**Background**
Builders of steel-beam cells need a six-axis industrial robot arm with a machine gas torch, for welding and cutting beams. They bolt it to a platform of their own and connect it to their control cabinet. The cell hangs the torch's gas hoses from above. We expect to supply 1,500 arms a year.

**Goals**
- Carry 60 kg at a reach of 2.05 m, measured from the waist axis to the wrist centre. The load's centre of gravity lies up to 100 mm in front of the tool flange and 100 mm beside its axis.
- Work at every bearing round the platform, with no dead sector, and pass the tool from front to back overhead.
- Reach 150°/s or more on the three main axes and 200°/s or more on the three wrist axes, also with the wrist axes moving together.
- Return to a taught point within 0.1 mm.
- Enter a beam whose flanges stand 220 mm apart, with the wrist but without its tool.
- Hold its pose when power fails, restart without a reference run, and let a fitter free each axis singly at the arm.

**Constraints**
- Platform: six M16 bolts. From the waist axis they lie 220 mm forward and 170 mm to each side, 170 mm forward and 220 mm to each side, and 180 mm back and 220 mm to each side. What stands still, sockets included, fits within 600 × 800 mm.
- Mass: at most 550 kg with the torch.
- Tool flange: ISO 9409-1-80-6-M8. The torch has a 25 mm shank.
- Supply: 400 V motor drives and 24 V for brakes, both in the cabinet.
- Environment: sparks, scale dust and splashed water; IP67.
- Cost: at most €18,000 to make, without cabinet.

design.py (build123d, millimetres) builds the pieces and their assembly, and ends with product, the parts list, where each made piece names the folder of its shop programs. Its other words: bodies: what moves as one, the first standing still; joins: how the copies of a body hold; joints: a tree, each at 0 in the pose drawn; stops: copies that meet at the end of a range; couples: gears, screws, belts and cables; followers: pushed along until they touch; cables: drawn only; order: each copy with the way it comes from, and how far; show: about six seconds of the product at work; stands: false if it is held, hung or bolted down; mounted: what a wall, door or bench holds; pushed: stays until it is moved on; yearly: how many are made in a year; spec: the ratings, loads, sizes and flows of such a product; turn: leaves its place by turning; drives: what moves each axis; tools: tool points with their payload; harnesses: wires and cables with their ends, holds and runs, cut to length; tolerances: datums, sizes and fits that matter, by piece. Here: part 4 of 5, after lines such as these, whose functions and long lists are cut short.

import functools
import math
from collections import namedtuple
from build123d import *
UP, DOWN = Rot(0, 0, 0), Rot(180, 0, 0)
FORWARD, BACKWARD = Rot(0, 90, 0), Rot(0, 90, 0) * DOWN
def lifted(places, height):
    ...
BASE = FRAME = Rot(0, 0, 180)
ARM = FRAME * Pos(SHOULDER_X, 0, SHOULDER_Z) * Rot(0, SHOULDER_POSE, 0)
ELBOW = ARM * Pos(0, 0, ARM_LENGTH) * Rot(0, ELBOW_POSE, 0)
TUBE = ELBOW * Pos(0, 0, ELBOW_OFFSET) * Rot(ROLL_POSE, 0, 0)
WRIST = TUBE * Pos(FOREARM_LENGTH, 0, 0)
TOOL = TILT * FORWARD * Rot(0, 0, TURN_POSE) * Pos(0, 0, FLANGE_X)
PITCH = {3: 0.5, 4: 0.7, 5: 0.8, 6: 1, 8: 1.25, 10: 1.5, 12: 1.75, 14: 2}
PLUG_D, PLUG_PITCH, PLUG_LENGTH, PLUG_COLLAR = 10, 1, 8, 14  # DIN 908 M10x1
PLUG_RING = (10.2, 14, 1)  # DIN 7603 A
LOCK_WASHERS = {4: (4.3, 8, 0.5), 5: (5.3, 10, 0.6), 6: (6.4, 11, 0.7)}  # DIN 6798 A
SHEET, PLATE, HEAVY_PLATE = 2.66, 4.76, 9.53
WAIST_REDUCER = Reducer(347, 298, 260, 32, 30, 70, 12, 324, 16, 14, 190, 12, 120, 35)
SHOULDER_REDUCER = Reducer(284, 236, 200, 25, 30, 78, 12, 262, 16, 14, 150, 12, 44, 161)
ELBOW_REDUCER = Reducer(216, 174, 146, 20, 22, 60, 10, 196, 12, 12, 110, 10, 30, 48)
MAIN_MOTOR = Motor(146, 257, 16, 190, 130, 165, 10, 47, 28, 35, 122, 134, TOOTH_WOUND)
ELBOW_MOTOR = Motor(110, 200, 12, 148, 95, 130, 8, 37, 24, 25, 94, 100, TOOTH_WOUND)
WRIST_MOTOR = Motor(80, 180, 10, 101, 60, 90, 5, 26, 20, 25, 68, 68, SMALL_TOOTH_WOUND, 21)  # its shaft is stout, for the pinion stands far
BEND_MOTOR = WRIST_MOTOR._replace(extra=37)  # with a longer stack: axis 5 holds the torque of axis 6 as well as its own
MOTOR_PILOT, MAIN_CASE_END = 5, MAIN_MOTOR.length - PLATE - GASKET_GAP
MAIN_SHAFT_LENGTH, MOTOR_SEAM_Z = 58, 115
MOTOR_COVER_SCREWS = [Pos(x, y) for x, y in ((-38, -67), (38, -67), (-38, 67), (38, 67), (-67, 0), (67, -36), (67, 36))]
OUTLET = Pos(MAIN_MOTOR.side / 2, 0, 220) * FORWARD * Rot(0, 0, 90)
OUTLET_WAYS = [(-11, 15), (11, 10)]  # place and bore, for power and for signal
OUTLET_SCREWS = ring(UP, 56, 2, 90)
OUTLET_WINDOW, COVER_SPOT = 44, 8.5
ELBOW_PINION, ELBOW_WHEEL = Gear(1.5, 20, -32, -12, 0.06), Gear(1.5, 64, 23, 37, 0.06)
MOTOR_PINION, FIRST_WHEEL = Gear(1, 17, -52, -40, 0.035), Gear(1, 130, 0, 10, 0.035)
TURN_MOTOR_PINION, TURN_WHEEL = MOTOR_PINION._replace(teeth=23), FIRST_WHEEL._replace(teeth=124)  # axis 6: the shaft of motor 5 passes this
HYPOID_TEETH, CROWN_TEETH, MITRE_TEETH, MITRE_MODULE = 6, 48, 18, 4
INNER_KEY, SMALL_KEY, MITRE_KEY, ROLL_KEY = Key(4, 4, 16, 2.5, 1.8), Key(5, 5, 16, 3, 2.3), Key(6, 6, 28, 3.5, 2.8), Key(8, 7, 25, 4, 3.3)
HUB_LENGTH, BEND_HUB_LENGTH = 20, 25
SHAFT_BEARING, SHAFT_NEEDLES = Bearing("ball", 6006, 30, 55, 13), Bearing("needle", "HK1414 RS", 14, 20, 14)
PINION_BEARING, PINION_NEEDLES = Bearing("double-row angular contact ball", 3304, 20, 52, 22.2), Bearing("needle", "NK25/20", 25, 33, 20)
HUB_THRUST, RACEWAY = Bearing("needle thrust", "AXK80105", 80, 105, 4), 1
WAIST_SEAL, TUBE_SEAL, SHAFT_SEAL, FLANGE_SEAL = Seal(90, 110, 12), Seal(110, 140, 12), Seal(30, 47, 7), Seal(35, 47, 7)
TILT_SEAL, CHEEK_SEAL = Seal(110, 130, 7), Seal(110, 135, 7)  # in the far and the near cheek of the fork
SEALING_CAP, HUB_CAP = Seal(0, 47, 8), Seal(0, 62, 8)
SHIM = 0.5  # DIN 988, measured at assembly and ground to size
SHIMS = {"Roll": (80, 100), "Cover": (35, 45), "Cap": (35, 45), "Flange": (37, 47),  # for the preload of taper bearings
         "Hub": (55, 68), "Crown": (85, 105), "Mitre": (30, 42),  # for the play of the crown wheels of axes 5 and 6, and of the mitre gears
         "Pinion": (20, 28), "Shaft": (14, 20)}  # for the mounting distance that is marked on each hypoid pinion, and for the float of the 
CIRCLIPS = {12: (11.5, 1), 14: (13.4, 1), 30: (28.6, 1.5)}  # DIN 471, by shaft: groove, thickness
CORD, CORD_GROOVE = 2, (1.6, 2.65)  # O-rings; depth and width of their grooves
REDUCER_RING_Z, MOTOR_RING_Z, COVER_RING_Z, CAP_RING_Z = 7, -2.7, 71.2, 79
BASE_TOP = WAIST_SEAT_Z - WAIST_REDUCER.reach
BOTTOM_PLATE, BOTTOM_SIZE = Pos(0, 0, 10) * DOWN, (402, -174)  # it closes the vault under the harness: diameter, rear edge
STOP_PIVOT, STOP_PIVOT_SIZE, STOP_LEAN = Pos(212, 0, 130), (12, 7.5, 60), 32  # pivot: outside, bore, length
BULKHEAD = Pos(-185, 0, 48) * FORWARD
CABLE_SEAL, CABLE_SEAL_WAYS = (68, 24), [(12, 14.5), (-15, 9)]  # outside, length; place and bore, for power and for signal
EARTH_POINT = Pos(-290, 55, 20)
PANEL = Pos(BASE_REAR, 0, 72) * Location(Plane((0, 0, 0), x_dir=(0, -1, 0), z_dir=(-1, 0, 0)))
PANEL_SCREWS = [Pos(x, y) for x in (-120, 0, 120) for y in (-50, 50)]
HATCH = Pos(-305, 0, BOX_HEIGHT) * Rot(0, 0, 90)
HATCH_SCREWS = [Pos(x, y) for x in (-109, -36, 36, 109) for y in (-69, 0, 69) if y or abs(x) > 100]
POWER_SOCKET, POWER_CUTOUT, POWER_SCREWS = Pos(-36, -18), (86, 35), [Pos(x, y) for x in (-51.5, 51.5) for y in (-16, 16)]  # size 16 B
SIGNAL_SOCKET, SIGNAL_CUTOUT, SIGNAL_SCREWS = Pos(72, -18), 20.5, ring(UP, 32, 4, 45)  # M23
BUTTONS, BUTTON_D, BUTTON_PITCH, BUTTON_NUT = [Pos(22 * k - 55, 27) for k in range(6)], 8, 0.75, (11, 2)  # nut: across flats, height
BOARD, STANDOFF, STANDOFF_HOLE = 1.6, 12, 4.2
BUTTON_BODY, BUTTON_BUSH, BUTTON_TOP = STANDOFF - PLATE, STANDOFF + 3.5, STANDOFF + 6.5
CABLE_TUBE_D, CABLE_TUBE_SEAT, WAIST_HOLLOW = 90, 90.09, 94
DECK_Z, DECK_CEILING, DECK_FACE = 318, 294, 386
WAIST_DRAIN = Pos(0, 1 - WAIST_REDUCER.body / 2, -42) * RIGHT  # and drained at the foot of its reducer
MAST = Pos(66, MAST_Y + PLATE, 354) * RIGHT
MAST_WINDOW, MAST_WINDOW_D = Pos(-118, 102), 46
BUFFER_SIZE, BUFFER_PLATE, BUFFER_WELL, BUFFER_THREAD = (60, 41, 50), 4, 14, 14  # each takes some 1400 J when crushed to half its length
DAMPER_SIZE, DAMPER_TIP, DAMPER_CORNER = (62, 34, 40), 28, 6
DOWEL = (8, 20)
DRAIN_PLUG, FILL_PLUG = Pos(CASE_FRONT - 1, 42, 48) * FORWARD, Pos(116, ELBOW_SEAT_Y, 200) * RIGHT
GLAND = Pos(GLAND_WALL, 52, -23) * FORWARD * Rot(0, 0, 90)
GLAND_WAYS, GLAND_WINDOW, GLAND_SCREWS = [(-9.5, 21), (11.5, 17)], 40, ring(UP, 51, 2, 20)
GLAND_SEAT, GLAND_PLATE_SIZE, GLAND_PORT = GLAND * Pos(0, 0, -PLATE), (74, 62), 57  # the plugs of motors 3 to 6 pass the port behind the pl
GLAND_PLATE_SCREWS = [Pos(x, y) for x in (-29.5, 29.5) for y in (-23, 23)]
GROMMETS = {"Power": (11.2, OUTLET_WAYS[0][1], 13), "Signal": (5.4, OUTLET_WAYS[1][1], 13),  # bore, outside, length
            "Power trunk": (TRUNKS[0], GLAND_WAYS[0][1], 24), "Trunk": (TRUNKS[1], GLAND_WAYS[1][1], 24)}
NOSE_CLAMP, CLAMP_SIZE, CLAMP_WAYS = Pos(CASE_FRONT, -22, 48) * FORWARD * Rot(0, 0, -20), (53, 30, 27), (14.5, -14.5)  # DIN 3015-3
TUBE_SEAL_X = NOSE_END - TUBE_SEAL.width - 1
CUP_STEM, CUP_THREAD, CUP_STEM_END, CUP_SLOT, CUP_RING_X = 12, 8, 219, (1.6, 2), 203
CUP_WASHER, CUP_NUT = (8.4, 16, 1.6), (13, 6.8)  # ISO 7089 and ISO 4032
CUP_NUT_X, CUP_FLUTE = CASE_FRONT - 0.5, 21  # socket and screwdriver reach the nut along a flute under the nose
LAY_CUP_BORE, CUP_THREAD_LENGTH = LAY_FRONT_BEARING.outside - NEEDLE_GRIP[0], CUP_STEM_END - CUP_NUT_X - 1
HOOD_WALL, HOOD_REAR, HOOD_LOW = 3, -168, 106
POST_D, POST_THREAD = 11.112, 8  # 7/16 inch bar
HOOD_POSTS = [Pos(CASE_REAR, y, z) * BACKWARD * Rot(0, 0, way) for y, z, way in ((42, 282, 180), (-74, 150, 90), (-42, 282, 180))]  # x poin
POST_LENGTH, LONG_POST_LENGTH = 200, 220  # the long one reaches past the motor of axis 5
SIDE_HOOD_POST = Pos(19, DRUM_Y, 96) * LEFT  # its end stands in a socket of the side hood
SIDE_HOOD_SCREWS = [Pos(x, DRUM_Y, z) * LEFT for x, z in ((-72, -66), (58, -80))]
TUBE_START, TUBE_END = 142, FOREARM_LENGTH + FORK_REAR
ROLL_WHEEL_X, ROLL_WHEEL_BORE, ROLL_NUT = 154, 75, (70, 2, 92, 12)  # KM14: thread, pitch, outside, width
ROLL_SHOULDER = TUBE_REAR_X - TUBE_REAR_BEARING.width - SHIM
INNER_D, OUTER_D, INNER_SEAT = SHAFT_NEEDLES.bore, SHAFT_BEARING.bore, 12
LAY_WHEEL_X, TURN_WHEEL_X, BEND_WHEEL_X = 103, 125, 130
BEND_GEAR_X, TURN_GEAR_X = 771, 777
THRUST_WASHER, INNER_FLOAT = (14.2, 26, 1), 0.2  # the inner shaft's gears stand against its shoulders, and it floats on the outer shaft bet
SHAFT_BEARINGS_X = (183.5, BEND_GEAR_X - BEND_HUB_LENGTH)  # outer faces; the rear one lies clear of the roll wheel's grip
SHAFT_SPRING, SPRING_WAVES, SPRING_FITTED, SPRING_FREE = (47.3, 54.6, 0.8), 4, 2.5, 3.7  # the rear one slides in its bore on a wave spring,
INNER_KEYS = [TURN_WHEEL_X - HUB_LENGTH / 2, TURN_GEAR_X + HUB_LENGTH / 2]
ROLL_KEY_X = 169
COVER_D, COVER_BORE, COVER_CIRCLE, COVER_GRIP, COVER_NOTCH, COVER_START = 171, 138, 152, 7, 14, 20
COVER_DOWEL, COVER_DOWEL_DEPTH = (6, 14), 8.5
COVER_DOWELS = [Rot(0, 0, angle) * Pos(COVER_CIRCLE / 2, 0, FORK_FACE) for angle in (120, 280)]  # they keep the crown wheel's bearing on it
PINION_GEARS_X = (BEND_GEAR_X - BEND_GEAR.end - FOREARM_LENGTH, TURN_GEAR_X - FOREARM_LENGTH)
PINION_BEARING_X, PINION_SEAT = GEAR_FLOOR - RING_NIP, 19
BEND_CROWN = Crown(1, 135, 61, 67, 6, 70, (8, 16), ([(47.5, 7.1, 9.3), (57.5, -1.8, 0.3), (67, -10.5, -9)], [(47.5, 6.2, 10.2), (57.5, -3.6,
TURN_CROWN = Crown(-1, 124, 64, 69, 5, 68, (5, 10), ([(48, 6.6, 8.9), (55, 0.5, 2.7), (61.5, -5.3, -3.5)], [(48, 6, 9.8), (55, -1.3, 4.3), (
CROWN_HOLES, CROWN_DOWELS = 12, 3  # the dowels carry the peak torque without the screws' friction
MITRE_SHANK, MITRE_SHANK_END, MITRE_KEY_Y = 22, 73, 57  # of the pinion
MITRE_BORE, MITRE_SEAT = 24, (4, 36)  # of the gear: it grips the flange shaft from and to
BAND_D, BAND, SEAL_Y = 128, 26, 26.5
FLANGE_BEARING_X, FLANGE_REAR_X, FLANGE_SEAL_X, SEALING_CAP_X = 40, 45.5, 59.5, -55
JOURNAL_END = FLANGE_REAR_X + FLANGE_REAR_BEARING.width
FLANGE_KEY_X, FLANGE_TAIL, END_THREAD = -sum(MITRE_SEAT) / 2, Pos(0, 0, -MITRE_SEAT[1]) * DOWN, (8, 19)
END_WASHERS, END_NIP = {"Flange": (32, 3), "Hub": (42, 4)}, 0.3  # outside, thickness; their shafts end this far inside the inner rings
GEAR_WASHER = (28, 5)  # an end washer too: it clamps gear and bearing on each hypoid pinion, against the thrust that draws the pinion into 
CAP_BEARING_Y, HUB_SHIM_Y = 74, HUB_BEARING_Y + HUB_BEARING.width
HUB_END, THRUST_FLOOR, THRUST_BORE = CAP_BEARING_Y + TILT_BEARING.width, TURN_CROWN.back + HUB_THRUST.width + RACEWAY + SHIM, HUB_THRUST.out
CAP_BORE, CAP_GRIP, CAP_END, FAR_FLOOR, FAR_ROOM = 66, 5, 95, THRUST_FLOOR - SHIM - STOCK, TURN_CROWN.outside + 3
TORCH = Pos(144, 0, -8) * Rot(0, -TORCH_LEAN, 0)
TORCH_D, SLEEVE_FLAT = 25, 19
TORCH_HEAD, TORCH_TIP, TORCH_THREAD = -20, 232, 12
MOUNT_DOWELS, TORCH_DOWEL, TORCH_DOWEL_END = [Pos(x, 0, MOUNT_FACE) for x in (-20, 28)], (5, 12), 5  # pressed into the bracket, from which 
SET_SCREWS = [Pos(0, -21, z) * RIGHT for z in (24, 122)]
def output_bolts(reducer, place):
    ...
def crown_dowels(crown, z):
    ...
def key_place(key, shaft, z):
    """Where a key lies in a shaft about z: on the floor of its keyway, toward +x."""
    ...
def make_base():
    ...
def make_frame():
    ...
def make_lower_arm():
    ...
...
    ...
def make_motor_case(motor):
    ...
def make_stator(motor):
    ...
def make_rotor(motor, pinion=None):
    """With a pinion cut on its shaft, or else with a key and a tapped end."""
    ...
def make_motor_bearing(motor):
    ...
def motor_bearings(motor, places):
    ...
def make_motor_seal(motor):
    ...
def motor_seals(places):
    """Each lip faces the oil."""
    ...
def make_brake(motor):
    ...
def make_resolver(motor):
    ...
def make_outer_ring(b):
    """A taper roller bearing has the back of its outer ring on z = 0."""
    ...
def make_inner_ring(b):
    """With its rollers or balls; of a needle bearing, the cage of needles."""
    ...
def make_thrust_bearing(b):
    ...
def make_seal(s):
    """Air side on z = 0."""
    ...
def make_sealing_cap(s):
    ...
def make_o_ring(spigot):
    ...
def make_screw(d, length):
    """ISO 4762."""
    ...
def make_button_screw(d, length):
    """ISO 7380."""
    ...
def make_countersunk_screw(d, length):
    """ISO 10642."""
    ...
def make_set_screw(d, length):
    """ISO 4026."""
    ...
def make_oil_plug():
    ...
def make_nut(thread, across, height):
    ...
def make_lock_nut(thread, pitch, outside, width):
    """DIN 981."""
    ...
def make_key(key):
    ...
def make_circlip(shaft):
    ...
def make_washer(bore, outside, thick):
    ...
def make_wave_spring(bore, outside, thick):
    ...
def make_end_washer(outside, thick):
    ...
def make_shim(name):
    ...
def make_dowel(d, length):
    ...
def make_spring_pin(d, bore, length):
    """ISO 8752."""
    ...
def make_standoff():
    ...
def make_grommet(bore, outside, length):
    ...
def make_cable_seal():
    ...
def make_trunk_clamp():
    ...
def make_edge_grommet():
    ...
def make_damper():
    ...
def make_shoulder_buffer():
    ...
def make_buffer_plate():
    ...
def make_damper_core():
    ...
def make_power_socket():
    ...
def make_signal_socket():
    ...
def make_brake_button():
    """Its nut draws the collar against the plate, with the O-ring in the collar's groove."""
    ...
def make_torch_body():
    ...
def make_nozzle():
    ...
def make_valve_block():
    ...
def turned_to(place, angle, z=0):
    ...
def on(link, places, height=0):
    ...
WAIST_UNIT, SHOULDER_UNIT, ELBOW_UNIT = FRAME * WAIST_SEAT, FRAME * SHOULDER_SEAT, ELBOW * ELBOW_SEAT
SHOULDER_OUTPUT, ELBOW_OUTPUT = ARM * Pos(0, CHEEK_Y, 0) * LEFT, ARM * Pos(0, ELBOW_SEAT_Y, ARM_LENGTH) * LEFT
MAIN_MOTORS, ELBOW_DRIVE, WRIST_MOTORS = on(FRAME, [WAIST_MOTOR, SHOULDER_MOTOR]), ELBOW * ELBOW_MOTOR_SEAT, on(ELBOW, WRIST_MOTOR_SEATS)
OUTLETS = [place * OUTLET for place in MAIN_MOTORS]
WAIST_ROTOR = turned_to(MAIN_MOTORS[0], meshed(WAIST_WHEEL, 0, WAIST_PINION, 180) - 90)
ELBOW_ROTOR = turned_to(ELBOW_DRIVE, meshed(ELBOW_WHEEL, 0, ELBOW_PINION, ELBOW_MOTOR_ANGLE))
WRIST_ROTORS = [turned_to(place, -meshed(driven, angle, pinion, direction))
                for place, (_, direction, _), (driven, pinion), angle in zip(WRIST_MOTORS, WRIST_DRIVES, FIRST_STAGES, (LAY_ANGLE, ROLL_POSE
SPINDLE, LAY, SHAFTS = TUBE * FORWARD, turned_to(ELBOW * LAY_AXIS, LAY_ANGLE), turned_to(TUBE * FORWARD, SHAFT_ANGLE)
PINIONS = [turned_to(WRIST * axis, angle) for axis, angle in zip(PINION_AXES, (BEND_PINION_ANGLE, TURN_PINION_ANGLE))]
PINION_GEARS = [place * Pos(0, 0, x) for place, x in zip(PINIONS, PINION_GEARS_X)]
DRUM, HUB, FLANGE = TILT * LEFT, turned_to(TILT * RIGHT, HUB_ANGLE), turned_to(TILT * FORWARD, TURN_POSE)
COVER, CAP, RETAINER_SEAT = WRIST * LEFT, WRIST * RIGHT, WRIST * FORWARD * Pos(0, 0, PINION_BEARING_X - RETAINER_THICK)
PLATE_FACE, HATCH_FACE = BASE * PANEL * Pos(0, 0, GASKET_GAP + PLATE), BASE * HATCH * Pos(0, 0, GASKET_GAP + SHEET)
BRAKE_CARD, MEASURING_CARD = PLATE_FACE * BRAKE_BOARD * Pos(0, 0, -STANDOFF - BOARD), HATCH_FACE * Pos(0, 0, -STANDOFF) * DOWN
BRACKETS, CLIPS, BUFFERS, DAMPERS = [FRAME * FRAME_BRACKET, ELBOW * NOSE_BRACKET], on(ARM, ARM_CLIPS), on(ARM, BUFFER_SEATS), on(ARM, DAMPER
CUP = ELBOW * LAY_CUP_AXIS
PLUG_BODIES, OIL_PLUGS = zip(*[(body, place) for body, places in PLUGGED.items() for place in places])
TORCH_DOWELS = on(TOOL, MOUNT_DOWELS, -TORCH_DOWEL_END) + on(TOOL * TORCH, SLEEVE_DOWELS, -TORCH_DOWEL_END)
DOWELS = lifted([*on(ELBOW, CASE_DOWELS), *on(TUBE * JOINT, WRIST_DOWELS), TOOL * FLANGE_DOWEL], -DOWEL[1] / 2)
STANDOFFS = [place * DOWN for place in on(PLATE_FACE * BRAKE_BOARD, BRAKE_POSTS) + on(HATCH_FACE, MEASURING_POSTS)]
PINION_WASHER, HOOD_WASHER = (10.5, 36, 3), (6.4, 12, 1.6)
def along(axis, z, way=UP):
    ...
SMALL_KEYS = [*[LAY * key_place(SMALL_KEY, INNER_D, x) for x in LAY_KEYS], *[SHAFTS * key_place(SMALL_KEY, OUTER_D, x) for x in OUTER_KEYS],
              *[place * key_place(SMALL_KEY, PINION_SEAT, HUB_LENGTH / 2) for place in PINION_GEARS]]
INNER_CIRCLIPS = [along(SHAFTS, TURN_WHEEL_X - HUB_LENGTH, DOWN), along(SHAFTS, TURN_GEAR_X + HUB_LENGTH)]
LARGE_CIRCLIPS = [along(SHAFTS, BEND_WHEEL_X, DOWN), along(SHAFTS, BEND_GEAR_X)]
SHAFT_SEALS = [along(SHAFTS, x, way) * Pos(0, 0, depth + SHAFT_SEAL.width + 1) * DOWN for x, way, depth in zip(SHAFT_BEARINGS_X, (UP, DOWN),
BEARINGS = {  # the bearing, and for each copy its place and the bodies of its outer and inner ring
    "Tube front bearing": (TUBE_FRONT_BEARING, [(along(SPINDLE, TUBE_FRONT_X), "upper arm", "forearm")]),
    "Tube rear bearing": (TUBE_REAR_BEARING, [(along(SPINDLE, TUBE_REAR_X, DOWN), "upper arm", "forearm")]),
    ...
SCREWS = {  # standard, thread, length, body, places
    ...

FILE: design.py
    "Torch set screw": (4026, 6, 8, "flange", on(TOOL * TORCH, SET_SCREWS, -0.5)),
}


def screws(name):
    standard, d, length, _, places = SCREWS[name]
    screw = {4762: make_screw, 7380: make_button_screw, 10642: make_countersunk_screw, 4026: make_set_screw}[standard](d, length)
    return [place * screw for place in places]


def rings(name, make):
    bearing, copies = BEARINGS[name]
    part = make(bearing)
    return [place * part for place, _, _ in copies]


def placed(places, part):
    return [place * part for place in places]


if __name__ == "__main__":
    assembly = Compound(children=[
        BASE * make_base(),  # Base-1
        BASE * STOP_PIVOT * Rot(STOP_LEAN, 0, 0) * make_stop_pin(),  # Stop pin-1
        BASE * STOP_PIVOT * FORWARD * make_spring_pin(*STOP_PIVOT_SIZE),  # Stop pivot-1
        along(BASE, BASE_TOP) * make_cable_tube(),  # Cable tube-1
        along(BASE, BASE_TOP + REDUCER_RING_Z) * make_o_ring(WAIST_HOLLOW),  # Cable tube O-ring-1
        BASE * BULKHEAD * make_cable_seal(),  # Cable seal-1
        BASE * PANEL * make_panel_gasket(),  # Panel gasket-1
        along(PLATE_FACE, -PLATE) * make_connector_plate(),  # Connector plate-1
        BASE * HATCH * make_hatch_gasket(),  # Hatch gasket-1
        along(HATCH_FACE, -SHEET) * make_board_cover(),  # Board cover-1
        BASE * BOTTOM_PLATE * make_bottom_plate(),  # Bottom plate-1
        BASE * EARTH_POINT * make_washer(*LOCK_WASHERS[5]),  # Earth lock washer-1
        *placed([PLATE_FACE * PANEL_SCREWS[0], HATCH_FACE * HATCH_SCREWS[0]], make_washer(*LOCK_WASHERS[6])),  # Plate lock washer
        PLATE_FACE * POWER_SOCKET * make_power_socket(),  # Power socket-1
        PLATE_FACE * SIGNAL_SOCKET * make_signal_socket(),  # Signal socket-1
        BRAKE_CARD * make_brake_board(),  # Brake board-1
        MEASURING_CARD * make_measuring_board(),  # Measuring board-1
        *placed(on(PLATE_FACE, BUTTONS, -STANDOFF), make_brake_button()),  # Brake button
        *placed(on(PLATE_FACE, BUTTONS, -PLATE - CORD_GROOVE[0] / 2), make_o_ring(BUTTON_D + 2 * CORD_GROOVE[0])),  # Button O-ring
        *placed(on(PLATE_FACE, BUTTONS), make_nut(BUTTON_D, *BUTTON_NUT)),  # Button nut
        PLATE_FACE * make_button_guard(),  # Button guard-1
        *placed(STANDOFFS, make_standoff()),  # Standoff

        FRAME * make_frame(),  # Frame-1
        WAIST_UNIT * make_reducer_case(WAIST_REDUCER),  # Waist reducer case-1
        WAIST_UNIT * make_reducer_output(WAIST_REDUCER),  # Waist reducer output-1
        WAIST_UNIT * make_waist_centre_gear(),  # Waist reducer input-1
        along(WAIST_UNIT, REDUCER_RING_Z) * make_o_ring(WAIST_REDUCER.body),  # Waist O-ring-1
        along(FRAME, DECK_CEILING + WAIST_SEAL.width, DOWN) * make_seal(WAIST_SEAL),  # Waist seal-1
        WAIST_ROTOR * make_waist_pinion(),  # Waist pinion-1
        along(WAIST_ROTOR, -MAIN_SHAFT_LENGTH - 1, DOWN) * make_washer(*PINION_WASHER),  # Pinion washer-1
        SHOULDER_UNIT * make_reducer_case(SHOULDER_REDUCER),  # Shoulder reducer case-1
        SHOULDER_OUTPUT * make_reducer_output(SHOULDER_REDUCER),  # Shoulder reducer output-1
        turned_to(SHOULDER_UNIT, 180) * make_shoulder_input_gear(),  # Shoulder reducer input-1
        along(SHOULDER_UNIT, REDUCER_RING_Z) * make_o_ring(SHOULDER_REDUCER.body),  # Shoulder O-ring-1
        *placed(MAIN_MOTORS, make_motor_case(MAIN_MOTOR)),  # Main motor case
        *placed(MAIN_MOTORS, make_stator(MAIN_MOTOR)),  # Main motor stator
        *placed([WAIST_ROTOR, MAIN_MOTORS[1]], make_rotor(MAIN_MOTOR)),  # Main motor rotor
        *placed(MAIN_MOTORS, make_brake(MAIN_MOTOR)),  # Main motor brake
        *placed(MAIN_MOTORS, make_resolver(MAIN_MOTOR)),  # Main motor resolver
        *placed(motor_bearings(MAIN_MOTOR, MAIN_MOTORS), make_motor_bearing(MAIN_MOTOR)),  # Main motor bearing
        *placed(motor_seals(MAIN_MOTORS), make_motor_seal(MAIN_MOTOR)),  # Main motor seal
        *placed(lifted(MAIN_MOTORS, MOTOR_RING_Z), make_o_ring(MAIN_MOTOR.pilot)),  # Main motor O-ring
        *placed(lifted(MAIN_MOTORS, MAIN_CASE_END), make_motor_gasket()),  # Motor gasket
        *placed(lifted(MAIN_MOTORS, MAIN_MOTOR.length - PLATE), make_motor_cover()),  # Motor cover
        *placed([along(place * MOTOR_COVER_SCREWS[0], MAIN_MOTOR.length) for place in MAIN_MOTORS], make_washer(*LOCK_WASHERS[4])),  # Cover lock washer
        *placed(lifted([*[place * OUTLET_SCREWS[0] for place in OUTLETS], ELBOW * GLAND * GLAND_SCREWS[0]], COVER_GRIP), make_washer(*LOCK_WASHERS[4])),  # Outlet lock washer
        *placed(lifted(OUTLETS, MOTOR_RING_Z), make_o_ring(OUTLET_WINDOW)),  # Outlet O-ring
        *placed(OUTLETS, make_outlet_cover()),  # Outlet cover
        *placed([place * Pos(OUTLET_WAYS[0][0], 0) for place in OUTLETS], make_grommet(*GROMMETS["Power"])),  # Power grommet
        *placed([place * Pos(OUTLET_WAYS[1][0], 0) for place in OUTLETS], make_grommet(*GROMMETS["Signal"])),  # Signal grommet
        FRAME * MAST * make_harness_mast(),  # Harness mast-1
        FRAME * MAST * MAST_WINDOW * make_edge_grommet(),  # Mast grommet-1
        BRACKETS[0] * make_harness_bracket(),  # Harness bracket-1
        BRACKETS[1] * make_nose_bracket(),  # Nose bracket-1

        ARM * make_lower_arm(),  # Lower arm-1
        *placed(CLIPS, make_harness_clip()),  # Harness clip
        *placed(BUFFERS, make_shoulder_buffer()),  # Shoulder buffer
        *placed(BUFFERS, make_buffer_plate()),  # Shoulder buffer plate

        ELBOW * make_elbow_housing(),  # Elbow housing-1
        ELBOW * make_nose(),  # Nose-1
        *placed(DAMPERS, make_damper()),  # Damper
        *placed(DAMPERS, make_damper_core()),  # Damper core
        ELBOW * make_hood(),  # Hood-1
        ELBOW * make_side_hood(),  # Side hood-1
        *placed(on(ELBOW, SIDE_HOOD_SCREWS, HOOD_WALL), make_washer(*HOOD_WASHER)),  # Side hood washer
        *placed(on(ELBOW, [*HOOD_POSTS[:2], SIDE_HOOD_POST]), make_hood_post(POST_LENGTH)),  # Hood post
        ELBOW * HOOD_POSTS[2] * make_hood_post(LONG_POST_LENGTH),  # Long hood post-1
        ELBOW * GLAND_SEAT * make_gland_plate(),  # Gland plate-1
        ELBOW * GLAND * GLAND_PLATE_SCREWS[0] * make_washer(*LOCK_WASHERS[6]),  # Gland lock washer-1
        ELBOW * GLAND * make_gland_cover(),  # Gland cover-1
        ELBOW * GLAND * Pos(GLAND_WAYS[0][0], 0) * make_grommet(*GROMMETS["Power trunk"]),  # Power trunk grommet-1
        ELBOW * GLAND * Pos(GLAND_WAYS[1][0], 0) * make_grommet(*GROMMETS["Trunk"]),  # Trunk grommet-1
        ELBOW * NOSE_CLAMP * make_trunk_clamp(),  # Trunk clamp-1
        ELBOW_UNIT * make_reducer_case(ELBOW_REDUCER),  # Elbow reducer case-1
        ELBOW_OUTPUT * make_reducer_output(ELBOW_REDUCER),  # Elbow reducer output-1
        ELBOW_UNIT * make_elbow_centre_gear(),  # Elbow reducer input-1
        along(ELBOW_UNIT, REDUCER_RING_Z) * make_o_ring(ELBOW_REDUCER.body),  # Elbow O-ring-1
        ELBOW_DRIVE * make_motor_case(ELBOW_MOTOR),  # Elbow motor case-1
        ELBOW_DRIVE * make_stator(ELBOW_MOTOR),  # Elbow motor stator-1
        ELBOW_ROTOR * make_rotor(ELBOW_MOTOR, ELBOW_PINION),  # Elbow motor rotor-1
        ELBOW_DRIVE * make_brake(ELBOW_MOTOR),  # Elbow motor brake-1
        ELBOW_DRIVE * make_resolver(ELBOW_MOTOR),  # Elbow motor resolver-1
        *placed(motor_bearings(ELBOW_MOTOR, [ELBOW_DRIVE]), make_motor_bearing(ELBOW_MOTOR)),  # Elbow motor bearing
        *placed(motor_seals([ELBOW_DRIVE]), make_motor_seal(ELBOW_MOTOR)),  # Elbow motor seal
        along(ELBOW_DRIVE, MOTOR_RING_Z) * make_o_ring(ELBOW_MOTOR.pilot),  # Elbow motor O-ring-1
        *placed(WRIST_MOTORS[::2], make_motor_case(WRIST_MOTOR)),  # Wrist motor case
        *placed(WRIST_MOTORS[::2], make_stator(WRIST_MOTOR)),  # Wrist motor stator
        WRIST_ROTORS[0] * make_rotor(WRIST_MOTOR, MOTOR_PINION),  # Wrist motor rotor-1
        WRIST_ROTORS[2] * make_rotor(WRIST_MOTOR, TURN_MOTOR_PINION),  # Turn motor rotor-1
        *placed(WRIST_MOTORS[::2], make_brake(WRIST_MOTOR)),  # Wrist motor brake
        *placed(WRIST_MOTORS[::2], make_resolver(WRIST_MOTOR)),  # Wrist motor resolver
        *placed(motor_bearings(WRIST_MOTOR, WRIST_MOTORS[::2]), make_motor_bearing(WRIST_MOTOR)),  # Wrist motor bearing
        *placed(motor_seals(WRIST_MOTORS[::2]), make_motor_seal(WRIST_MOTOR)),  # Wrist motor seal
        *placed(lifted(WRIST_MOTORS[::2], MOTOR_RING_Z), make_o_ring(WRIST_MOTOR.pilot)),  # Wrist motor O-ring
        WRIST_MOTORS[1] * make_motor_case(BEND_MOTOR),  # Bend motor case-1
        WRIST_MOTORS[1] * make_stator(BEND_MOTOR),  # Bend motor stator-1
        WRIST_ROTORS[1] * make_rotor(BEND_MOTOR, MOTOR_PINION),  # Bend motor rotor-1
        WRIST_MOTORS[1] * make_brake(BEND_MOTOR),  # Bend motor brake-1
        WRIST_MOTORS[1] * make_resolver(BEND_MOTOR),  # Bend motor resolver-1
        *placed(motor_bearings(BEND_MOTOR, WRIST_MOTORS[1:2]), make_motor_bearing(BEND_MOTOR)),  # Bend motor bearing
        *placed(motor_seals(WRIST_MOTORS[1:2]), make_motor_seal(BEND_MOTOR)),  # Bend motor seal
        along(WRIST_MOTORS[1], MOTOR_RING_Z) * make_o_ring(BEND_MOTOR.pilot),  # Bend motor O-ring-1

        TUBE * make_forearm_tube(),  # Forearm tube-1
        along(SPINDLE, TUBE_SEAL_X + TUBE_SEAL.width, DOWN) * make_seal(TUBE_SEAL),  # Tube seal-1
        along(SPINDLE, ROLL_WHEEL_X) * make_roll_wheel(),  # Roll wheel-1
        SPINDLE * key_place(ROLL_KEY, ROLL_WHEEL_BORE, ROLL_KEY_X) * make_key(ROLL_KEY),  # Roll key-1
        along(SPINDLE, TUBE_START) * make_lock_nut(*ROLL_NUT),  # Roll nut-1
        along(SPINDLE, ROLL_SHOULDER) * make_shim("Roll"),  # Roll shim-1
        CUP * make_eccentric_cup(),  # Eccentric cup-1
        along(CUP, CUP_RING_X) * make_o_ring(CUP_STEM),  # Cup O-ring-1
        along(CUP, CUP_NUT_X) * make_washer(*CUP_WASHER),  # Cup washer-1
        along(CUP, CUP_NUT_X + CUP_WASHER[2]) * make_nut(CUP_THREAD, *CUP_NUT),  # Cup nut-1
        LAY * make_lay_shaft(),  # Lay shaft-1
        SHAFTS * make_outer_shaft(),  # Outer shaft-1
        SHAFTS * make_inner_shaft(),  # Inner shaft-1
        along(LAY, LAY_WHEEL_X) * make_first_wheel(),  # First wheel-1
        along(SHAFTS, TURN_WHEEL_X, DOWN) * make_turn_wheel(),  # Turn wheel-1
        along(SHAFTS, BEND_WHEEL_X) * make_hollow_wheel(),  # Hollow wheel-1

        along(SHAFTS, BEND_WHEEL_X + BEND_HUB_LENGTH) * make_shaft_spacer(),  # Shaft spacer-1
        along(SPINDLE, SHAFT_BEARINGS_X[0] + SHAFT_BEARING.width) * make_wave_spring(*SHAFT_SPRING),  # Wave spring-1
        along(SHAFTS, BEND_GEAR_X, DOWN) * make_hollow_gear(),  # Hollow gear-1
        along(SHAFTS, TURN_GEAR_X) * make_wrist_gear(),  # Wrist gear-1
        PINION_GEARS[0] * make_wide_pinion_gear(),  # Wide pinion gear-1
        PINION_GEARS[1] * make_pinion_gear(),  # Pinion gear-1
        *placed([along(SHAFTS, TURN_WHEEL_X), along(SHAFTS, TURN_GEAR_X - SHIM, DOWN)], make_washer(*THRUST_WASHER)),  # Thrust washer
        along(SHAFTS, TURN_GEAR_X, DOWN) * make_shim("Shaft"),  # Shaft shim-1
        *placed(SHAFT_SEALS, make_seal(SHAFT_SEAL)),  # Shaft seal
        *placed(SMALL_KEYS, make_key(SMALL_KEY)),  # Small key
        *placed([SHAFTS * key_place(INNER_KEY, INNER_SEAT, x) for x in INNER_KEYS], make_key(INNER_KEY)),  # Inner key
        along(LAY, LAY_WHEEL_X, DOWN) * make_circlip(INNER_D),  # Small circlip-1
        *placed(INNER_CIRCLIPS, make_circlip(INNER_SEAT)),  # Inner circlip
        *placed(LARGE_CIRCLIPS, make_circlip(OUTER_D)),  # Large circlip

        WRIST * make_wrist_fork(),  # Wrist fork-1
        COVER * make_wrist_cover(),  # Wrist cover-1
        along(COVER, COVER_RING_Z) * make_o_ring(COVER_BORE),  # Cover O-ring-1
        CAP * make_wrist_cap(),  # Wrist cap-1
        along(CAP, CAP_RING_Z) * make_o_ring(CAP_BORE),  # Cap O-ring-1
        RETAINER_SEAT * make_bearing_retainer(),  # Bearing retainer-1
        PINIONS[0] * make_hypoid_pinion(1, PINION_GEARS_X[0]),  # Bend pinion-1
        PINIONS[1] * make_hypoid_pinion(-1, PINION_GEARS_X[1]),  # Turn pinion-1
        along(PINION_GEARS[0], BEND_HUB_LENGTH) * make_long_spacer(),  # Long spacer-1
        *placed(lifted(PINIONS, PINION_BEARING_X + PINION_BEARING.width), make_shim("Pinion")),  # Pinion shim
        *placed([place * DOWN for place in PINION_GEARS], make_end_washer(*GEAR_WASHER)),  # Gear washer
        DRUM * make_crown_wheel(BEND_CROWN),  # Bend crown wheel-1
        HUB * make_crown_wheel(TURN_CROWN),  # Turn crown wheel-1
        *placed(on(DRUM, crown_dowels(BEND_CROWN, BEND_CROWN.back), -BEND_CROWN.dowel[1]), make_dowel(*BEND_CROWN.dowel)),  # Bend crown dowel
        *placed(on(HUB, crown_dowels(TURN_CROWN, TURN_CROWN.back), -TURN_CROWN.dowel[1]), make_dowel(*TURN_CROWN.dowel)),  # Turn crown dowel
        DRUM * make_tilt_housing(),  # Tilt housing-1
        along(CAP, SEAL_Y) * make_seal(TILT_SEAL),  # Tilt seal-1
        along(COVER, SEAL_Y) * make_seal(CHEEK_SEAL),  # Cheek seal-1
        HUB * make_gear_hub(),  # Gear hub-1
        along(CAP, TURN_CROWN.back) * make_thrust_bearing(HUB_THRUST),  # Hub thrust bearing-1
        along(CAP, THRUST_FLOOR, DOWN) * make_shim("Crown"),  # Crown shim-1
        along(CAP, THRUST_FLOOR - SHIM, DOWN) * make_washer(HUB_THRUST.bore, HUB_THRUST.outside, RACEWAY),  # Raceway washer-1
        HUB * make_mitre_pinion(),  # Mitre pinion-1
        along(HUB, HUB_END) * make_end_washer(*END_WASHERS["Hub"]),  # Hub end washer-1
        along(CAP, CAP_END - HUB_CAP.width) * make_sealing_cap(HUB_CAP),  # Hub sealing cap-1
        FLANGE * DOWN * make_mitre_gear(),  # Mitre gear-1
        *placed([HUB * key_place(MITRE_KEY, MITRE_SHANK, MITRE_KEY_Y), FLANGE * key_place(MITRE_KEY, MITRE_BORE, FLANGE_KEY_X)], make_key(MITRE_KEY)),  # Mitre key
        FLANGE * make_flange_shaft(),  # Flange shaft-1
        along(FLANGE, -JOURNAL_END, DOWN) * make_end_washer(*END_WASHERS["Flange"]),  # Flange end washer-1
        along(FLANGE, FLANGE_SEAL_X, DOWN) * make_seal(FLANGE_SEAL),  # Flange seal-1
        along(FLANGE, SEALING_CAP_X, DOWN) * make_sealing_cap(SEALING_CAP),  # Sealing cap-1
        along(COVER, BEND_CROWN.seat) * make_shim("Cover"),  # Cover shim-1
        along(HUB, CAP_BEARING_Y, DOWN) * make_shim("Cap"),  # Cap shim-1
        along(HUB, HUB_SHIM_Y) * make_shim("Hub"),  # Hub shim-1
        along(FLANGE, FLANGE_BEARING_X, DOWN) * make_shim("Flange"),  # Flange shim-1
        along(FLANGE, -FLANGE_REAR_X) * make_shim("Mitre"),  # Mitre shim-1

        TOOL * make_tool_mount(),  # Tool mount-1
        TOOL * make_torch_bracket(),  # Torch bracket-1
        TOOL * TORCH * make_torch_sleeve(),  # Torch sleeve-1
        TOOL * TORCH * make_torch_body(),  # Torch body-1
        TOOL * TORCH * make_nozzle(),  # Torch nozzle-1
        TOOL * TORCH * make_valve_block(),  # Torch valve block-1

        *placed(OIL_PLUGS, make_washer(*PLUG_RING)),  # Plug ring
        *placed(lifted(OIL_PLUGS, PLUG_RING[2]), make_oil_plug()),  # Oil plug
        ELBOW * DRAIN_PLUG * make_washer(*PLUG_RING),  # Drain ring-1
        along(ELBOW * DRAIN_PLUG, PLUG_RING[2]) * make_oil_plug(),  # Drain plug-1
        *placed(DOWELS, make_dowel(*DOWEL)),  # Dowel
        *placed(on(COVER, COVER_DOWELS, -COVER_DOWEL[1] / 2), make_dowel(*COVER_DOWEL)),  # Cover dowel
        *placed(TORCH_DOWELS, make_dowel(*TORCH_DOWEL)),  # Torch dowel
        *rings("Tube front bearing", make_outer_ring),  # Tube front bearing outer ring
        *rings("Tube front bearing", make_inner_ring),  # Tube front bearing inner ring
        *rings("Tube rear bearing", make_outer_ring),  # Tube rear bearing outer ring
        *rings("Tube rear bearing", make_inner_ring),  # Tube rear bearing inner ring
        *rings("Lay front bearing", make_outer_ring),  # Lay front bearing outer ring
        *rings("Lay front bearing", make_inner_ring),  # Lay front bearing inner ring
        *rings("Lay rear bearing", make_outer_ring),  # Lay rear bearing outer ring
        *rings("Lay rear bearing", make_inner_ring),  # Lay rear bearing inner ring
        *rings("Shaft bearing", make_outer_ring),  # Shaft bearing outer ring
        *rings("Shaft bearing", make_inner_ring),  # Shaft bearing inner ring
        *rings("Shaft needle bearing", make_outer_ring),  # Shaft needle bearing outer ring
        *rings("Shaft needle bearing", make_inner_ring),  # Shaft needle bearing inner ring
        *rings("Pinion bearing", make_outer_ring),  # Pinion bearing outer ring
        *rings("Pinion bearing", make_inner_ring),  # Pinion bearing inner ring
        *rings("Pinion needle bearing", make_outer_ring),  # Pinion needle bearing outer ring
        *rings("Pinion needle bearing", make_inner_ring),  # Pinion needle bearing inner ring
        *rings("Tilt bearing", make_outer_ring),  # Tilt bearing outer ring
        *rings("Tilt bearing", make_inner_ring),  # Tilt bearing inner ring
        *rings("Hub bearing", make_outer_ring),  # Hub bearing outer ring
        *rings("Hub bearing", make_inner_ring),  # Hub bearing inner ring
        *rings("Flange front bearing", make_outer_ring),  # Flange front bearing outer ring
        *rings("Flange front bearing", make_inner_ring),  # Flange front bearing inner ring
        *rings("Flange rear bearing", make_outer_ring),  # Flange rear bearing outer ring
        *rings("Flange rear bearing", make_inner_ring),  # Flange rear bearing inner ring
        *screws("Waist output bolt"),  # Waist output bolt
        *screws("Earth screw"),  # Earth screw
        *screws("Panel screw"),  # Panel screw
        *screws("Hatch screw"),  # Hatch screw
        *screws("Bottom screw"),  # Bottom screw
        *screws("Power socket screw"),  # Power socket screw
        *screws("Signal socket screw"),  # Signal socket screw
        *screws("Guard screw"),  # Guard screw
        *screws("Brake board screw"),  # Brake board screw
        *screws("Measuring board screw"),  # Measuring board screw
        *screws("Waist case bolt"),  # Waist case bolt
        *screws("Shoulder case bolt"),  # Shoulder case bolt
        *screws("Waist pinion screw"),  # Waist pinion screw
        *screws("Waist motor bolt"),  # Waist motor bolt
        *screws("Shoulder motor bolt"),  # Shoulder motor bolt
        *screws("Waist cover screw"),  # Waist cover screw
        *screws("Shoulder cover screw"),  # Shoulder cover screw
        *screws("Waist outlet screw"),  # Waist outlet screw
        *screws("Shoulder outlet screw"),  # Shoulder outlet screw
        *screws("Mast screw"),  # Mast screw
        *screws("Frame bracket screw"),  # Frame bracket screw
        *screws("Shoulder output bolt"),  # Shoulder output bolt
        *screws("Elbow output bolt"),  # Elbow output bolt
        *screws("Clip screw"),  # Clip screw
        *screws("Buffer screw"),  # Buffer screw
        *screws("Elbow damper screw"),  # Elbow damper screw
        *screws("Elbow case bolt"),  # Elbow case bolt
        *screws("Elbow motor bolt"),  # Elbow motor bolt
        *screws("Wrist motor bolt"),  # Wrist motor bolt
        *screws("Nose bolt"),  # Nose bolt
        *screws("Gland plate screw"),  # Gland plate screw
        *screws("Gland screw"),  # Gland screw
        *screws("Nose bracket screw"),  # Nose bracket screw
        *screws("Clamp screw"),  # Clamp screw
        *screws("Hood screw"),  # Hood screw
        *screws("Side hood screw"),  # Side hood screw
        *screws("Wrist bolt"),  # Wrist bolt
        *screws("Retainer screw"),  # Retainer screw
        *screws("Wrist cover screw"),  # Wrist cover screw
        *screws("Wrist cap screw"),  # Wrist cap screw
        *screws("Bend gear screw"),  # Bend gear screw
        *screws("Turn gear screw"),  # Turn gear screw
        *screws("Bend crown screw"),  # Bend crown screw
        *screws("Turn crown screw"),  # Turn crown screw
        *screws("Hub end screw"),  # Hub end screw
        *screws("Flange end screw"),  # Flange end screw
        *screws("Flange bolt"),  # Flange bolt
        *screws("Mount earth screw"),  # Mount earth screw
        *screws("Torch bracket screw"),  # Torch bracket screw
        *screws("Sleeve screw"),  # Sleeve screw
        *screws("Torch set screw"),  # Torch set screw
    ])


# ================================================================ the product
def at(place, x=0, y=0, z=0):
    return [round(v, 4) for v in (place * Pos(x, y, z)).position]


def way(place, x=0, y=0, z=1):
    return [round(v, 7) for v in (place * Pos(x, y, z)).position - place.position]


def each(*names, copy=1):
    return [f"{name}-{copy}" for name in names]


def some(name, *numbers):
    return [f"{name}-{k}" for k in numbers]


def all_of(name):
    return some(name, *range(1, len(SCREWS[name][-1]) + 1))


def motor_shell(size, copy=1):
    """The parts of a motor that stand still."""
    return each(*[f"{size} motor {part}" for part in ("case", "stator", "brake", "resolver", "seal")], copy=copy) + some(f"{size} motor bearing", 2 * copy - 1, 2 * copy)


def rotor_of(size, copy):
    """The second wrist motor, of axis 6, comes with a larger pinion."""
    return "Turn motor rotor-1" if (size, copy) == ("Wrist", 2) else f"{size} motor rotor-{copy}"


def threads(places, d, depth, pitch=None, male=False):
    return [{"male": male, "d": d, "pitch": pitch or PITCH[d], "from": at(place), "to": at(place, z=-depth)} for place in places]


# ---------------------------------------------------------------- pieces
ORANGE, DARK = "#f26a10 paint", "#2b2730 paint"
IRON, CAST_ALUMINIUM, ALUMINIUM, SHEET_ALUMINIUM = "ductile iron", "aluminium A356", "aluminium 6061-T6", "aluminium 5052-H32"
GEAR_STEEL, SHAFT_STEEL, PLAIN_STEEL, FREE_STEEL, SHEET_STEEL = "case-hardening steel 16MnCr5", "alloy steel 42CrMo4", "steel C45", "free-cutting steel 11SMnPb30", "structural steel S355"
MADE = [
    (IRON, ORANGE, ["Base", "Frame", "Lower arm", "Elbow housing", "Forearm tube", "Tilt housing"]),
    (CAST_ALUMINIUM, ORANGE, ["Nose", "Wrist fork", "Wrist cover"]),
    ("PC-ABS V0", "#f26a10 plastic", ["Hood", "Side hood"]),
    (ALUMINIUM, ORANGE, ["Wrist cap", "Outlet cover", "Gland cover"]),
    (SHEET_ALUMINIUM, ORANGE, ["Motor cover", "Gland plate"]),
    (ALUMINIUM, DARK, ["Tool mount", "Torch bracket", "Torch sleeve"]),
    (GEAR_STEEL, "steel", ["Waist pinion", "First wheel", "Turn wheel", "Hollow wheel", "Roll wheel", "Wrist gear", "Pinion gear", "Wide pinion gear", "Hollow gear", "Lay shaft"]),
    (SHAFT_STEEL, "steel", ["Outer shaft", "Inner shaft", "Gear hub"]),
    (SHAFT_STEEL, "blackened steel", ["Flange shaft", "Stop pin"]),
    (PLAIN_STEEL, "steel", ["Cable tube", "Eccentric cup"]),
    (FREE_STEEL, "steel", ["Long spacer", "Shaft spacer"]),
    (FREE_STEEL, "zinc steel", ["Hood post", "Long hood post"]),
    (SHEET_STEEL, ORANGE, ["Connector plate", "Button guard", "Board cover", "Harness mast", "Harness bracket", "Nose bracket", "Harness clip", "Bottom plate"]),
    (SHEET_STEEL, "steel", ["Bearing retainer"]),
    ("rubber NBR", "black rubber", ["Hatch gasket", "Panel gasket", "Motor gasket"]),
    ("FR4", "green", ["Measuring board", "Brake board"]),
]
pieces = {name: {"folder": name.lower().replace(" ", "_"), "material": material, "finish": finish} for material, finish, names in MADE for name in names}
pieces["Hood post"]["threads"] = pieces["Long hood post"]["threads"] = threads([Pos(0, 0, -3)], POST_THREAD, 10, male=True)
pieces["Elbow housing"]["threads"] = threads([*HOOD_POSTS, SIDE_HOOD_POST], POST_THREAD, 15)
pieces["Eccentric cup"]["threads"] = threads([Pos(0, 0, CUP_STEM_END)], CUP_THREAD, CUP_THREAD_LENGTH, male=True)


def buy(name, sold_as, material="steel", finish=None, **more):
    pieces[name] = {"bought": sold_as, "material": material, "finish": finish or material, **more}


def buy_o_ring(name, spigot):
    pieces[name] = {"bought": f"ORING {spigot - 2 * CORD_GROOVE[0]:g}x{CORD}", "material": "rubber NBR"}


for axis, unit, torque, grams in (("Waist", WAIST_REDUCER, 1960, (14800, 34500, 5500)), ("Shoulder", SHOULDER_REDUCER, 3140, (11600, 26000, 600)), ("Elbow", ELBOW_REDUCER, 1225, (4700, 9000, 1000))):
    sold_as = f"cycloidal reducer {unit.ratio}:1, {torque} N m, flange {unit.flange}, with main bearings, output seal and input gear"
    buy(f"{axis} reducer case", sold_as, finish=ORANGE, grams=grams[0])
    buy(f"{axis} reducer output", sold_as, grams=grams[1], threads=threads(output_bolts(unit, Pos(0, 0, -unit.reach) * DOWN), unit.out_bolt, 23))
    buy(f"{axis} reducer input", sold_as, grams=grams[2])
    buy_o_ring(f"{axis} O-ring", unit.body)
pieces["Waist reducer case"]["threads"] = threads([WAIST_DRAIN], PLUG_D, 11, PLUG_PITCH)
# The windings leave the 400 V drives a reserve: at top speed motors 1 to 6 induce 283, 355, 343, 195, 206 and 198 V.
for size, unit, rating, grams in (("Main", MAIN_MOTOR, (22.5, 18, 36), (4500, 7250, 6800, 1650, 250, 290)), ("Elbow", ELBOW_MOTOR, (9.5, 7.5, 16), (2400, 3150, 2900, 750, 130, 130)),
                                  ("Wrist", WRIST_MOTOR, (3.8, 3, 6), (1150, 1300, 1180, 310, 110, 130)), ("Bend", BEND_MOTOR, (6, 4.5, 9), (1330, 1950, 1540, 380, 110, 130))):
    sold_as = "AC servo motor {} square, 400 V, {} N m and {} A at standstill, to 5000 rpm, with oil-tight FKM shaft seal, resolver and 24 V spring brake of {} N m".format(unit.side, *rating)
    for part, material, finish, weight in zip(("case", "stator", "rotor", "brake", "resolver", "bearing"), ("aluminium", *["steel"] * 5), (ORANGE, "copper", *[None] * 4), grams):
        buy(f"{size} motor {part}", sold_as, material, finish, grams=weight)
    buy(f"{size} motor seal", sold_as, "rubber FKM", "black rubber")
    buy_o_ring(f"{size} motor O-ring", unit.pilot)
pieces["Turn motor rotor"] = {**pieces["Wrist motor rotor"], "grams": 1200}
pieces["Main motor case"]["threads"] = threads(on(OUTLET, OUTLET_SCREWS), 4, 11) + threads(lifted(MOTOR_COVER_SCREWS, MAIN_CASE_END), 4, 10)
pieces["Main motor rotor"]["threads"] = threads([Pos(0, 0, -MAIN_SHAFT_LENGTH) * DOWN], 10, 24)
for axis, hand, x, crown, grams in zip(("Bend", "Turn"), ("right", "left"), PINION_GEARS_X, (BEND_CROWN, TURN_CROWN), (860, 760)):
    sold_as = f"hypoid reducer set {HYPOID_TEETH}/{CROWN_TEETH}, {hand} hand, case-hardened and lapped"
    buy(f"{axis} pinion", sold_as, grams=480, threads=threads([Pos(0, 0, x + 0.5) * DOWN], *END_THREAD))
    buy(f"{axis} crown wheel", sold_as, grams=grams)
    buy(f"{axis} crown dowel", "hardened dowel pin {} m6 x {}, steel, ISO 8734".format(*crown.dowel))
sold_as = f"mitre gear module {MITRE_MODULE}, {MITRE_TEETH} teeth, case-hardened and ground"
buy("Mitre gear", f"{sold_as}, with journal and keyed bore {MITRE_BORE}", grams=560)
buy("Mitre pinion", f"{sold_as}, with keyed shank {MITRE_SHANK}", grams=480, threads=threads([Pos(0, 0, MITRE_SHANK_END)], *END_THREAD))
buy("Hub thrust bearing", "{} bearing {}, {} x {} x {}".format(*HUB_THRUST), grams=63)
buy("Raceway washer", f"hardened raceway washer AS80105, {HUB_THRUST.bore} x {HUB_THRUST.outside} x {RACEWAY}")
for name, sizes in (("Flange end", END_WASHERS["Flange"]), ("Hub end", END_WASHERS["Hub"]), ("Gear", GEAR_WASHER)):
    buy(f"{name} washer", "hardened countersunk shaft end washer, outside {}, {} thick".format(*sizes))
for name, (unit, _) in BEARINGS.items():
    for part in ("outer", "inner"):
        buy(f"{name} {part} ring", f"{unit.kind} bearing {unit.number}, {unit.bore} x {unit.outside} x {unit.width}", grams=round((unit.outside ** 2 - unit.bore ** 2) * unit.width / 440))
for name, unit in (("Waist", WAIST_SEAL), ("Tube", TUBE_SEAL), ("Shaft", SHAFT_SEAL), ("Tilt", TILT_SEAL), ("Cheek", CHEEK_SEAL), ("Flange", FLANGE_SEAL)):
    buy(f"{name} seal", "rotary shaft seal {} x {} x {}, type A, nbr".format(*unit), "rubber NBR", "black rubber")
for name, unit in (("Sealing cap", SEALING_CAP), ("Hub sealing cap", HUB_CAP)):
    buy(name, f"steel-cased sealing end cap {unit.outside} x {unit.width}, nbr", "rubber NBR", "black rubber")
buy_o_ring("Cover O-ring", COVER_BORE)
buy_o_ring("Cap O-ring", CAP_BORE)
buy_o_ring("Cup O-ring", CUP_STEM)
buy_o_ring("Cable tube O-ring", WAIST_HOLLOW)
buy_o_ring("Outlet O-ring", OUTLET_WINDOW)
buy_o_ring("Button O-ring", BUTTON_D + 2 * CORD_GROOVE[0])
for name, sizes in SHIMS.items():
    buy(f"{name} shim", "shim washer DIN 988 {} x {} x {}".format(*sizes, SHIM))
for name in ("Plug ring", "Drain ring"):
    buy(name, "copper sealing washer DIN 7603 A {} x {} x {}".format(*PLUG_RING), "copper")
buy("Cable seal", "split expanding cable grommet {} x {} for two cables, nbr".format(*CABLE_SEAL), "rubber NBR", "black rubber")
for name, unit in (("Inner", INNER_KEY), ("Small", SMALL_KEY), ("Mitre", MITRE_KEY), ("Roll", ROLL_KEY)):
    buy(f"{name} key", "parallel key DIN6885 A {} x {} x {}, tempered steel 42CrMo4".format(*unit))
for name, shaft in (("Inner", INNER_SEAT), ("Small", INNER_D), ("Large", OUTER_D)):
    buy(f"{name} circlip", f"shaft circlip DIN 471 {shaft} x {CIRCLIPS[shaft][1]}", "spring steel", "blackened steel", flexible=True)
buy("Wave spring", "wave spring washer for bearing preload {} x {} x {}, free height {}, 300 N at {}".format(*SHAFT_SPRING, SPRING_FREE, SPRING_FITTED), "spring steel", "blackened steel", flexible=True)
buy("Roll nut", "self-locking slotted nut KM14, M{}x{}, {} x {}".format(*ROLL_NUT), threads=threads([Pos(0, 0, ROLL_NUT[3])], ROLL_NUT[0], ROLL_NUT[3], ROLL_NUT[1]))
for name, sizes, kind in (("Pinion", PINION_WASHER, "shaft end washer"), ("Thrust", THRUST_WASHER, "hardened thrust washer")):
    buy(f"{name} washer", "{} {} x {} x {}".format(kind, *sizes))
for name, kind, finish in (("Oil plug", "screw plug", ORANGE), ("Drain plug", "magnetic screw plug", "zinc steel")):
    buy(name, f"{kind} DIN908 M{PLUG_D}x{PLUG_PITCH}, steel, hexagon socket 5", finish=finish, threads=threads([UP], PLUG_D, PLUG_LENGTH, PLUG_PITCH, True))
for name, sizes in GROMMETS.items():
    buy(f"{name} grommet", "sealing cable grommet {} x {}, nbr".format(*sizes), "rubber NBR", "black rubber")
buy("Trunk clamp", "twin cable clamp DIN 3015-3 size 2, for 18 and 13", "PA6", ORANGE, grams=45)
buy("Mast grommet", f"slit edge grommet for a hole of {MAST_WINDOW_D}, nbr", "rubber NBR", "black rubber")
for name, material in (("Damper", "TPU"), ("Damper core", "steel")):
    buy(name, "polyurethane buffer wedge {} x {} x {} on a steel plate".format(*DAMPER_SIZE), material, ORANGE)
for name, material in (("Shoulder buffer", "TPU"), ("Shoulder buffer plate", "steel")):
    buy(name, "polyurethane buffer block {} x {} x {} on a steel plate".format(*BUFFER_SIZE), material, ORANGE)
buy("Stop pivot", "slotted spring pin ISO 8752 {0} x {2}".format(*STOP_PIVOT_SIZE), "spring steel", "zinc steel")
buy("Power socket", "modular heavy-duty bulkhead connector size 16 B, 500 V, 8 pins of 40 A, 20 pins of 16 A and earth, with its gasket", "aluminium", "grey paint", grams=210)
buy("Signal socket", "M23 flange socket, 12 pins, with its gasket", "brass", "nickel", grams=45)
buy("Brake button", f"IP67 push button 12 x 12 for boards, with panel bush M{BUTTON_D}x{BUTTON_PITCH}, 24 V 4 A", "PA6", "black plastic", grams=5,
    threads=threads([Pos(0, 0, BUTTON_BUSH)], BUTTON_D, 6, BUTTON_PITCH, True))
buy("Button nut", f"panel nut M{BUTTON_D}x{BUTTON_PITCH}", "brass", "nickel", threads=threads([Pos(0, 0, BUTTON_NUT[1])], BUTTON_D, BUTTON_NUT[1], BUTTON_PITCH))
for name, material, finish, grams in (("body", "stainless steel", DARK, 750), ("nozzle", "copper", "#4a4348 paint", 55), ("valve block", "brass", "#b98a6a paint", 600)):
    buy(f"Torch {name}", f"machine gas torch, shank {TORCH_D}, with nozzle, igniter and valve block", material, finish, grams=grams)
pieces["Torch body"]["threads"] = threads([Pos(0, 0, TORCH_HEAD)], TORCH_THREAD, 10, 1, True) + threads([Pos(0, 0, TORCH_TIP)], TORCH_THREAD, 12, 1)
pieces["Torch nozzle"]["threads"] = threads([Pos(0, 0, TORCH_TIP)], TORCH_THREAD, 10, 1, True)
pieces["Torch valve block"]["threads"] = threads([Pos(0, 0, TORCH_HEAD)], TORCH_THREAD, 12, 1)
pieces["Dowel"] = {"bought": "ISO2338 {}x{}".format(*DOWEL)}
pieces["Cover dowel"] = {"bought": "ISO2338 {}x{}".format(*COVER_DOWEL)}
pieces["Torch dowel"] = {"bought": "ISO2338 {}x{}".format(*TORCH_DOWEL)}
pieces["Standoff"] = {"bought": f"STANDOFF M3x{STANDOFF}"}  # blind and self-clinching
for name, d in (("Cover", 4), ("Outlet", 4), ("Earth", 5), ("Gland", 6), ("Plate", 6)):
    buy(f"{name} lock washer", f"serrated lock washer DIN 6798 A {LOCK_WASHERS[d][0]}")
pieces["Side hood washer"] = {"bought": "ISO7089 M6"}
pieces["Cup washer"] = {"bought": f"ISO7089 M{CUP_THREAD}"}
pieces["Cup nut"] = {"bought": f"ISO4032 M{CUP_THREAD}"}
pieces.update({name: {"bought": f"ISO{standard} M{d}x{length}"} for name, (standard, d, length, _, _) in SCREWS.items()})
for name in ("Waist cover screw", "Shoulder cover screw", "Waist outlet screw", "Shoulder outlet screw", "Shoulder motor bolt", "Wrist cover screw"):
    pieces[name]["finish"] = ORANGE

# ---------------------------------------------------------------- bodies, joints and gearing
WRIST_UNITS = [("Wrist", 1), ("Bend", 1), ("Wrist", 2)]  # the motors of axes 4, 5 and 6
bodies = {
    "base": each("Base", "Waist reducer output"),
    "stop pin": each("Stop pin"),
    "frame": [*each("Frame", "Waist reducer case", "Waist O-ring", "Waist seal", "Shoulder reducer case", "Shoulder O-ring", "Harness mast", "Mast grommet", "Harness bracket"),
              *[name for k in (1, 2) for name in motor_shell("Main", k) + each("Main motor O-ring", "Motor gasket", "Motor cover", "Cover lock washer", "Outlet O-ring", "Outlet cover", "Outlet lock washer", "Power grommet", "Signal grommet", copy=k)]],
    "waist gear": each("Waist reducer input"),
    "waist rotor": each("Main motor rotor", "Waist pinion", "Pinion washer"),
    "shoulder rotor": ["Main motor rotor-2", "Shoulder reducer input-1"],
    "lower arm": [*each("Lower arm", "Shoulder reducer output", "Elbow reducer output"), *some("Shoulder buffer", 1, 2), *some("Shoulder buffer plate", 1, 2), *some("Harness clip", 1, 2),
                  *some("Damper", 1, 2), *some("Damper core", 1, 2)],
    "upper arm": [*each("Elbow housing", "Nose", "Hood", "Side hood", "Gland cover", "Elbow reducer case", "Elbow O-ring", "Elbow motor O-ring", "Tube seal", "Eccentric cup"), *motor_shell("Elbow"),
                  *each("Drain plug", "Drain ring"), "Nose bracket-1", *some("Hood post", 1, 2, 3), "Long hood post-1", "Outlet lock washer-3", *some("Dowel", 1, 2),
                  *each("Power trunk grommet", "Trunk grommet", "Trunk clamp", "Gland plate", "Gland lock washer", "Cup O-ring", "Cup washer", "Cup nut"), *some("Side hood washer", 1, 2),
                  *[name for size, k in WRIST_UNITS for name in motor_shell(size, k) + each(f"{size} motor O-ring", copy=k)]],
    "elbow gear": each("Elbow reducer input"),
    "elbow rotor": each("Elbow motor rotor"),
    "lay shaft": each("Lay shaft", "First wheel", "Small key", "Small circlip"),
    "roll rotor": ["Wrist motor rotor-1"],
    "bend rotor": ["Bend motor rotor-1"],
    "turn rotor": ["Turn motor rotor-1"],
    "forearm": [*each("Forearm tube", "Roll wheel", "Roll key", "Roll nut", "Roll shim", "Wrist fork", "Wrist cover", "Cover O-ring", "Wrist cap", "Cap O-ring", "Cover shim", "Bearing retainer",
                      "Tilt seal", "Cheek seal", "Hub thrust bearing", "Raceway washer", "Crown shim", "Hub sealing cap", "Wave spring"), *some("Shaft seal", 1, 2), *some("Dowel", 3, 4), *some("Cover dowel", 1, 2)],
    "bend shaft": [*each("Outer shaft", "Hollow wheel", "Shaft spacer", "Hollow gear"), *some("Small key", 2, 3), *some("Large circlip", 1, 2)],
    "turn shaft": [*each("Inner shaft", "Turn wheel", "Wrist gear", "Shaft shim"), *some("Inner key", 1, 2), *some("Inner circlip", 1, 2), *some("Thrust washer", 1, 2)],
    "bend pinion": [*each("Bend pinion", "Pinion shim", "Long spacer", "Wide pinion gear", "Gear washer"), "Small key-4"],
    "turn pinion": [*each("Turn pinion", "Pinion gear"), *each("Pinion shim", "Gear washer", copy=2), "Small key-5"],
    "tilt housing": each("Tilt housing", "Bend crown wheel", "Flange seal", "Sealing cap", "Flange shim", "Mitre shim"),
    "gear hub": each("Gear hub", "Turn crown wheel", "Mitre pinion", "Mitre key", "Hub end washer", "Hub shim", "Cap shim"),
    "flange": [*each("Flange shaft", "Mitre gear", "Flange end washer", "Tool mount", "Torch bracket", "Torch sleeve", "Torch body", "Torch nozzle", "Torch valve block"), "Mitre key-2", "Dowel-5",
               *some("Torch dowel", 1, 2, 3, 4)],
}
for axis, body in (("Bend", "tilt housing"), ("Turn", "gear hub")):
    bodies[body] += some(f"{axis} crown dowel", *range(1, CROWN_DOWELS + 1))
for k, body in enumerate(PLUG_BODIES, 1):
    bodies[body] += each("Oil plug", "Plug ring", copy=k)
for name, (_, _, _, body, _) in SCREWS.items():
    bodies[body] += all_of(name)
for name, (_, copies) in BEARINGS.items():
    for k, (_, outer, inner) in enumerate(copies, 1):
        bodies[outer].append(f"{name} outer ring-{k}")
        bodies[inner].append(f"{name} inner ring-{k}")
# The wrist's trains are differentials: a shaft that passes through another axis turns with that one too. Its turn is the sum
# of one share for each axis; the balls and needles, which run between the shaft and its housing, are listed as the shares' bodies
CAGES = {"bend rotor by roll": some("Bend motor bearing", 1, 2), "turn rotor by roll": ["Wrist motor bearing-3"], "turn rotor by bend": ["Wrist motor bearing-4"],
         "turn shaft by bend": some("Shaft needle bearing inner ring", 1, 2, 3, 4), "turn pinion by bend": ["Pinion needle bearing inner ring-2"]}
bodies = {**{body: [copy for copy in copies if not any(copy in cage for cage in CAGES.values())] for body, copies in bodies.items()}, **CAGES}


def hinge(name, carrier, place, moves=None, limits=None, pose=0):
    joint = {"name": name, "type": "hinge", "on": carrier, "moves": moves or name, "at": at(place), "axis": way(place)}
    return {**joint, "range": [limit - pose for limit in limits]} if limits else joint


def summed(carrier, place, *shares):
    return [hinge(name, before, place) for before, name in zip((carrier, *shares), shares)]


def couple(follows, drive, ratio, follower, driver, **more):
    return {"follows": follows, "drive": drive, "ratio": ratio, "between": [follower, driver], **more}
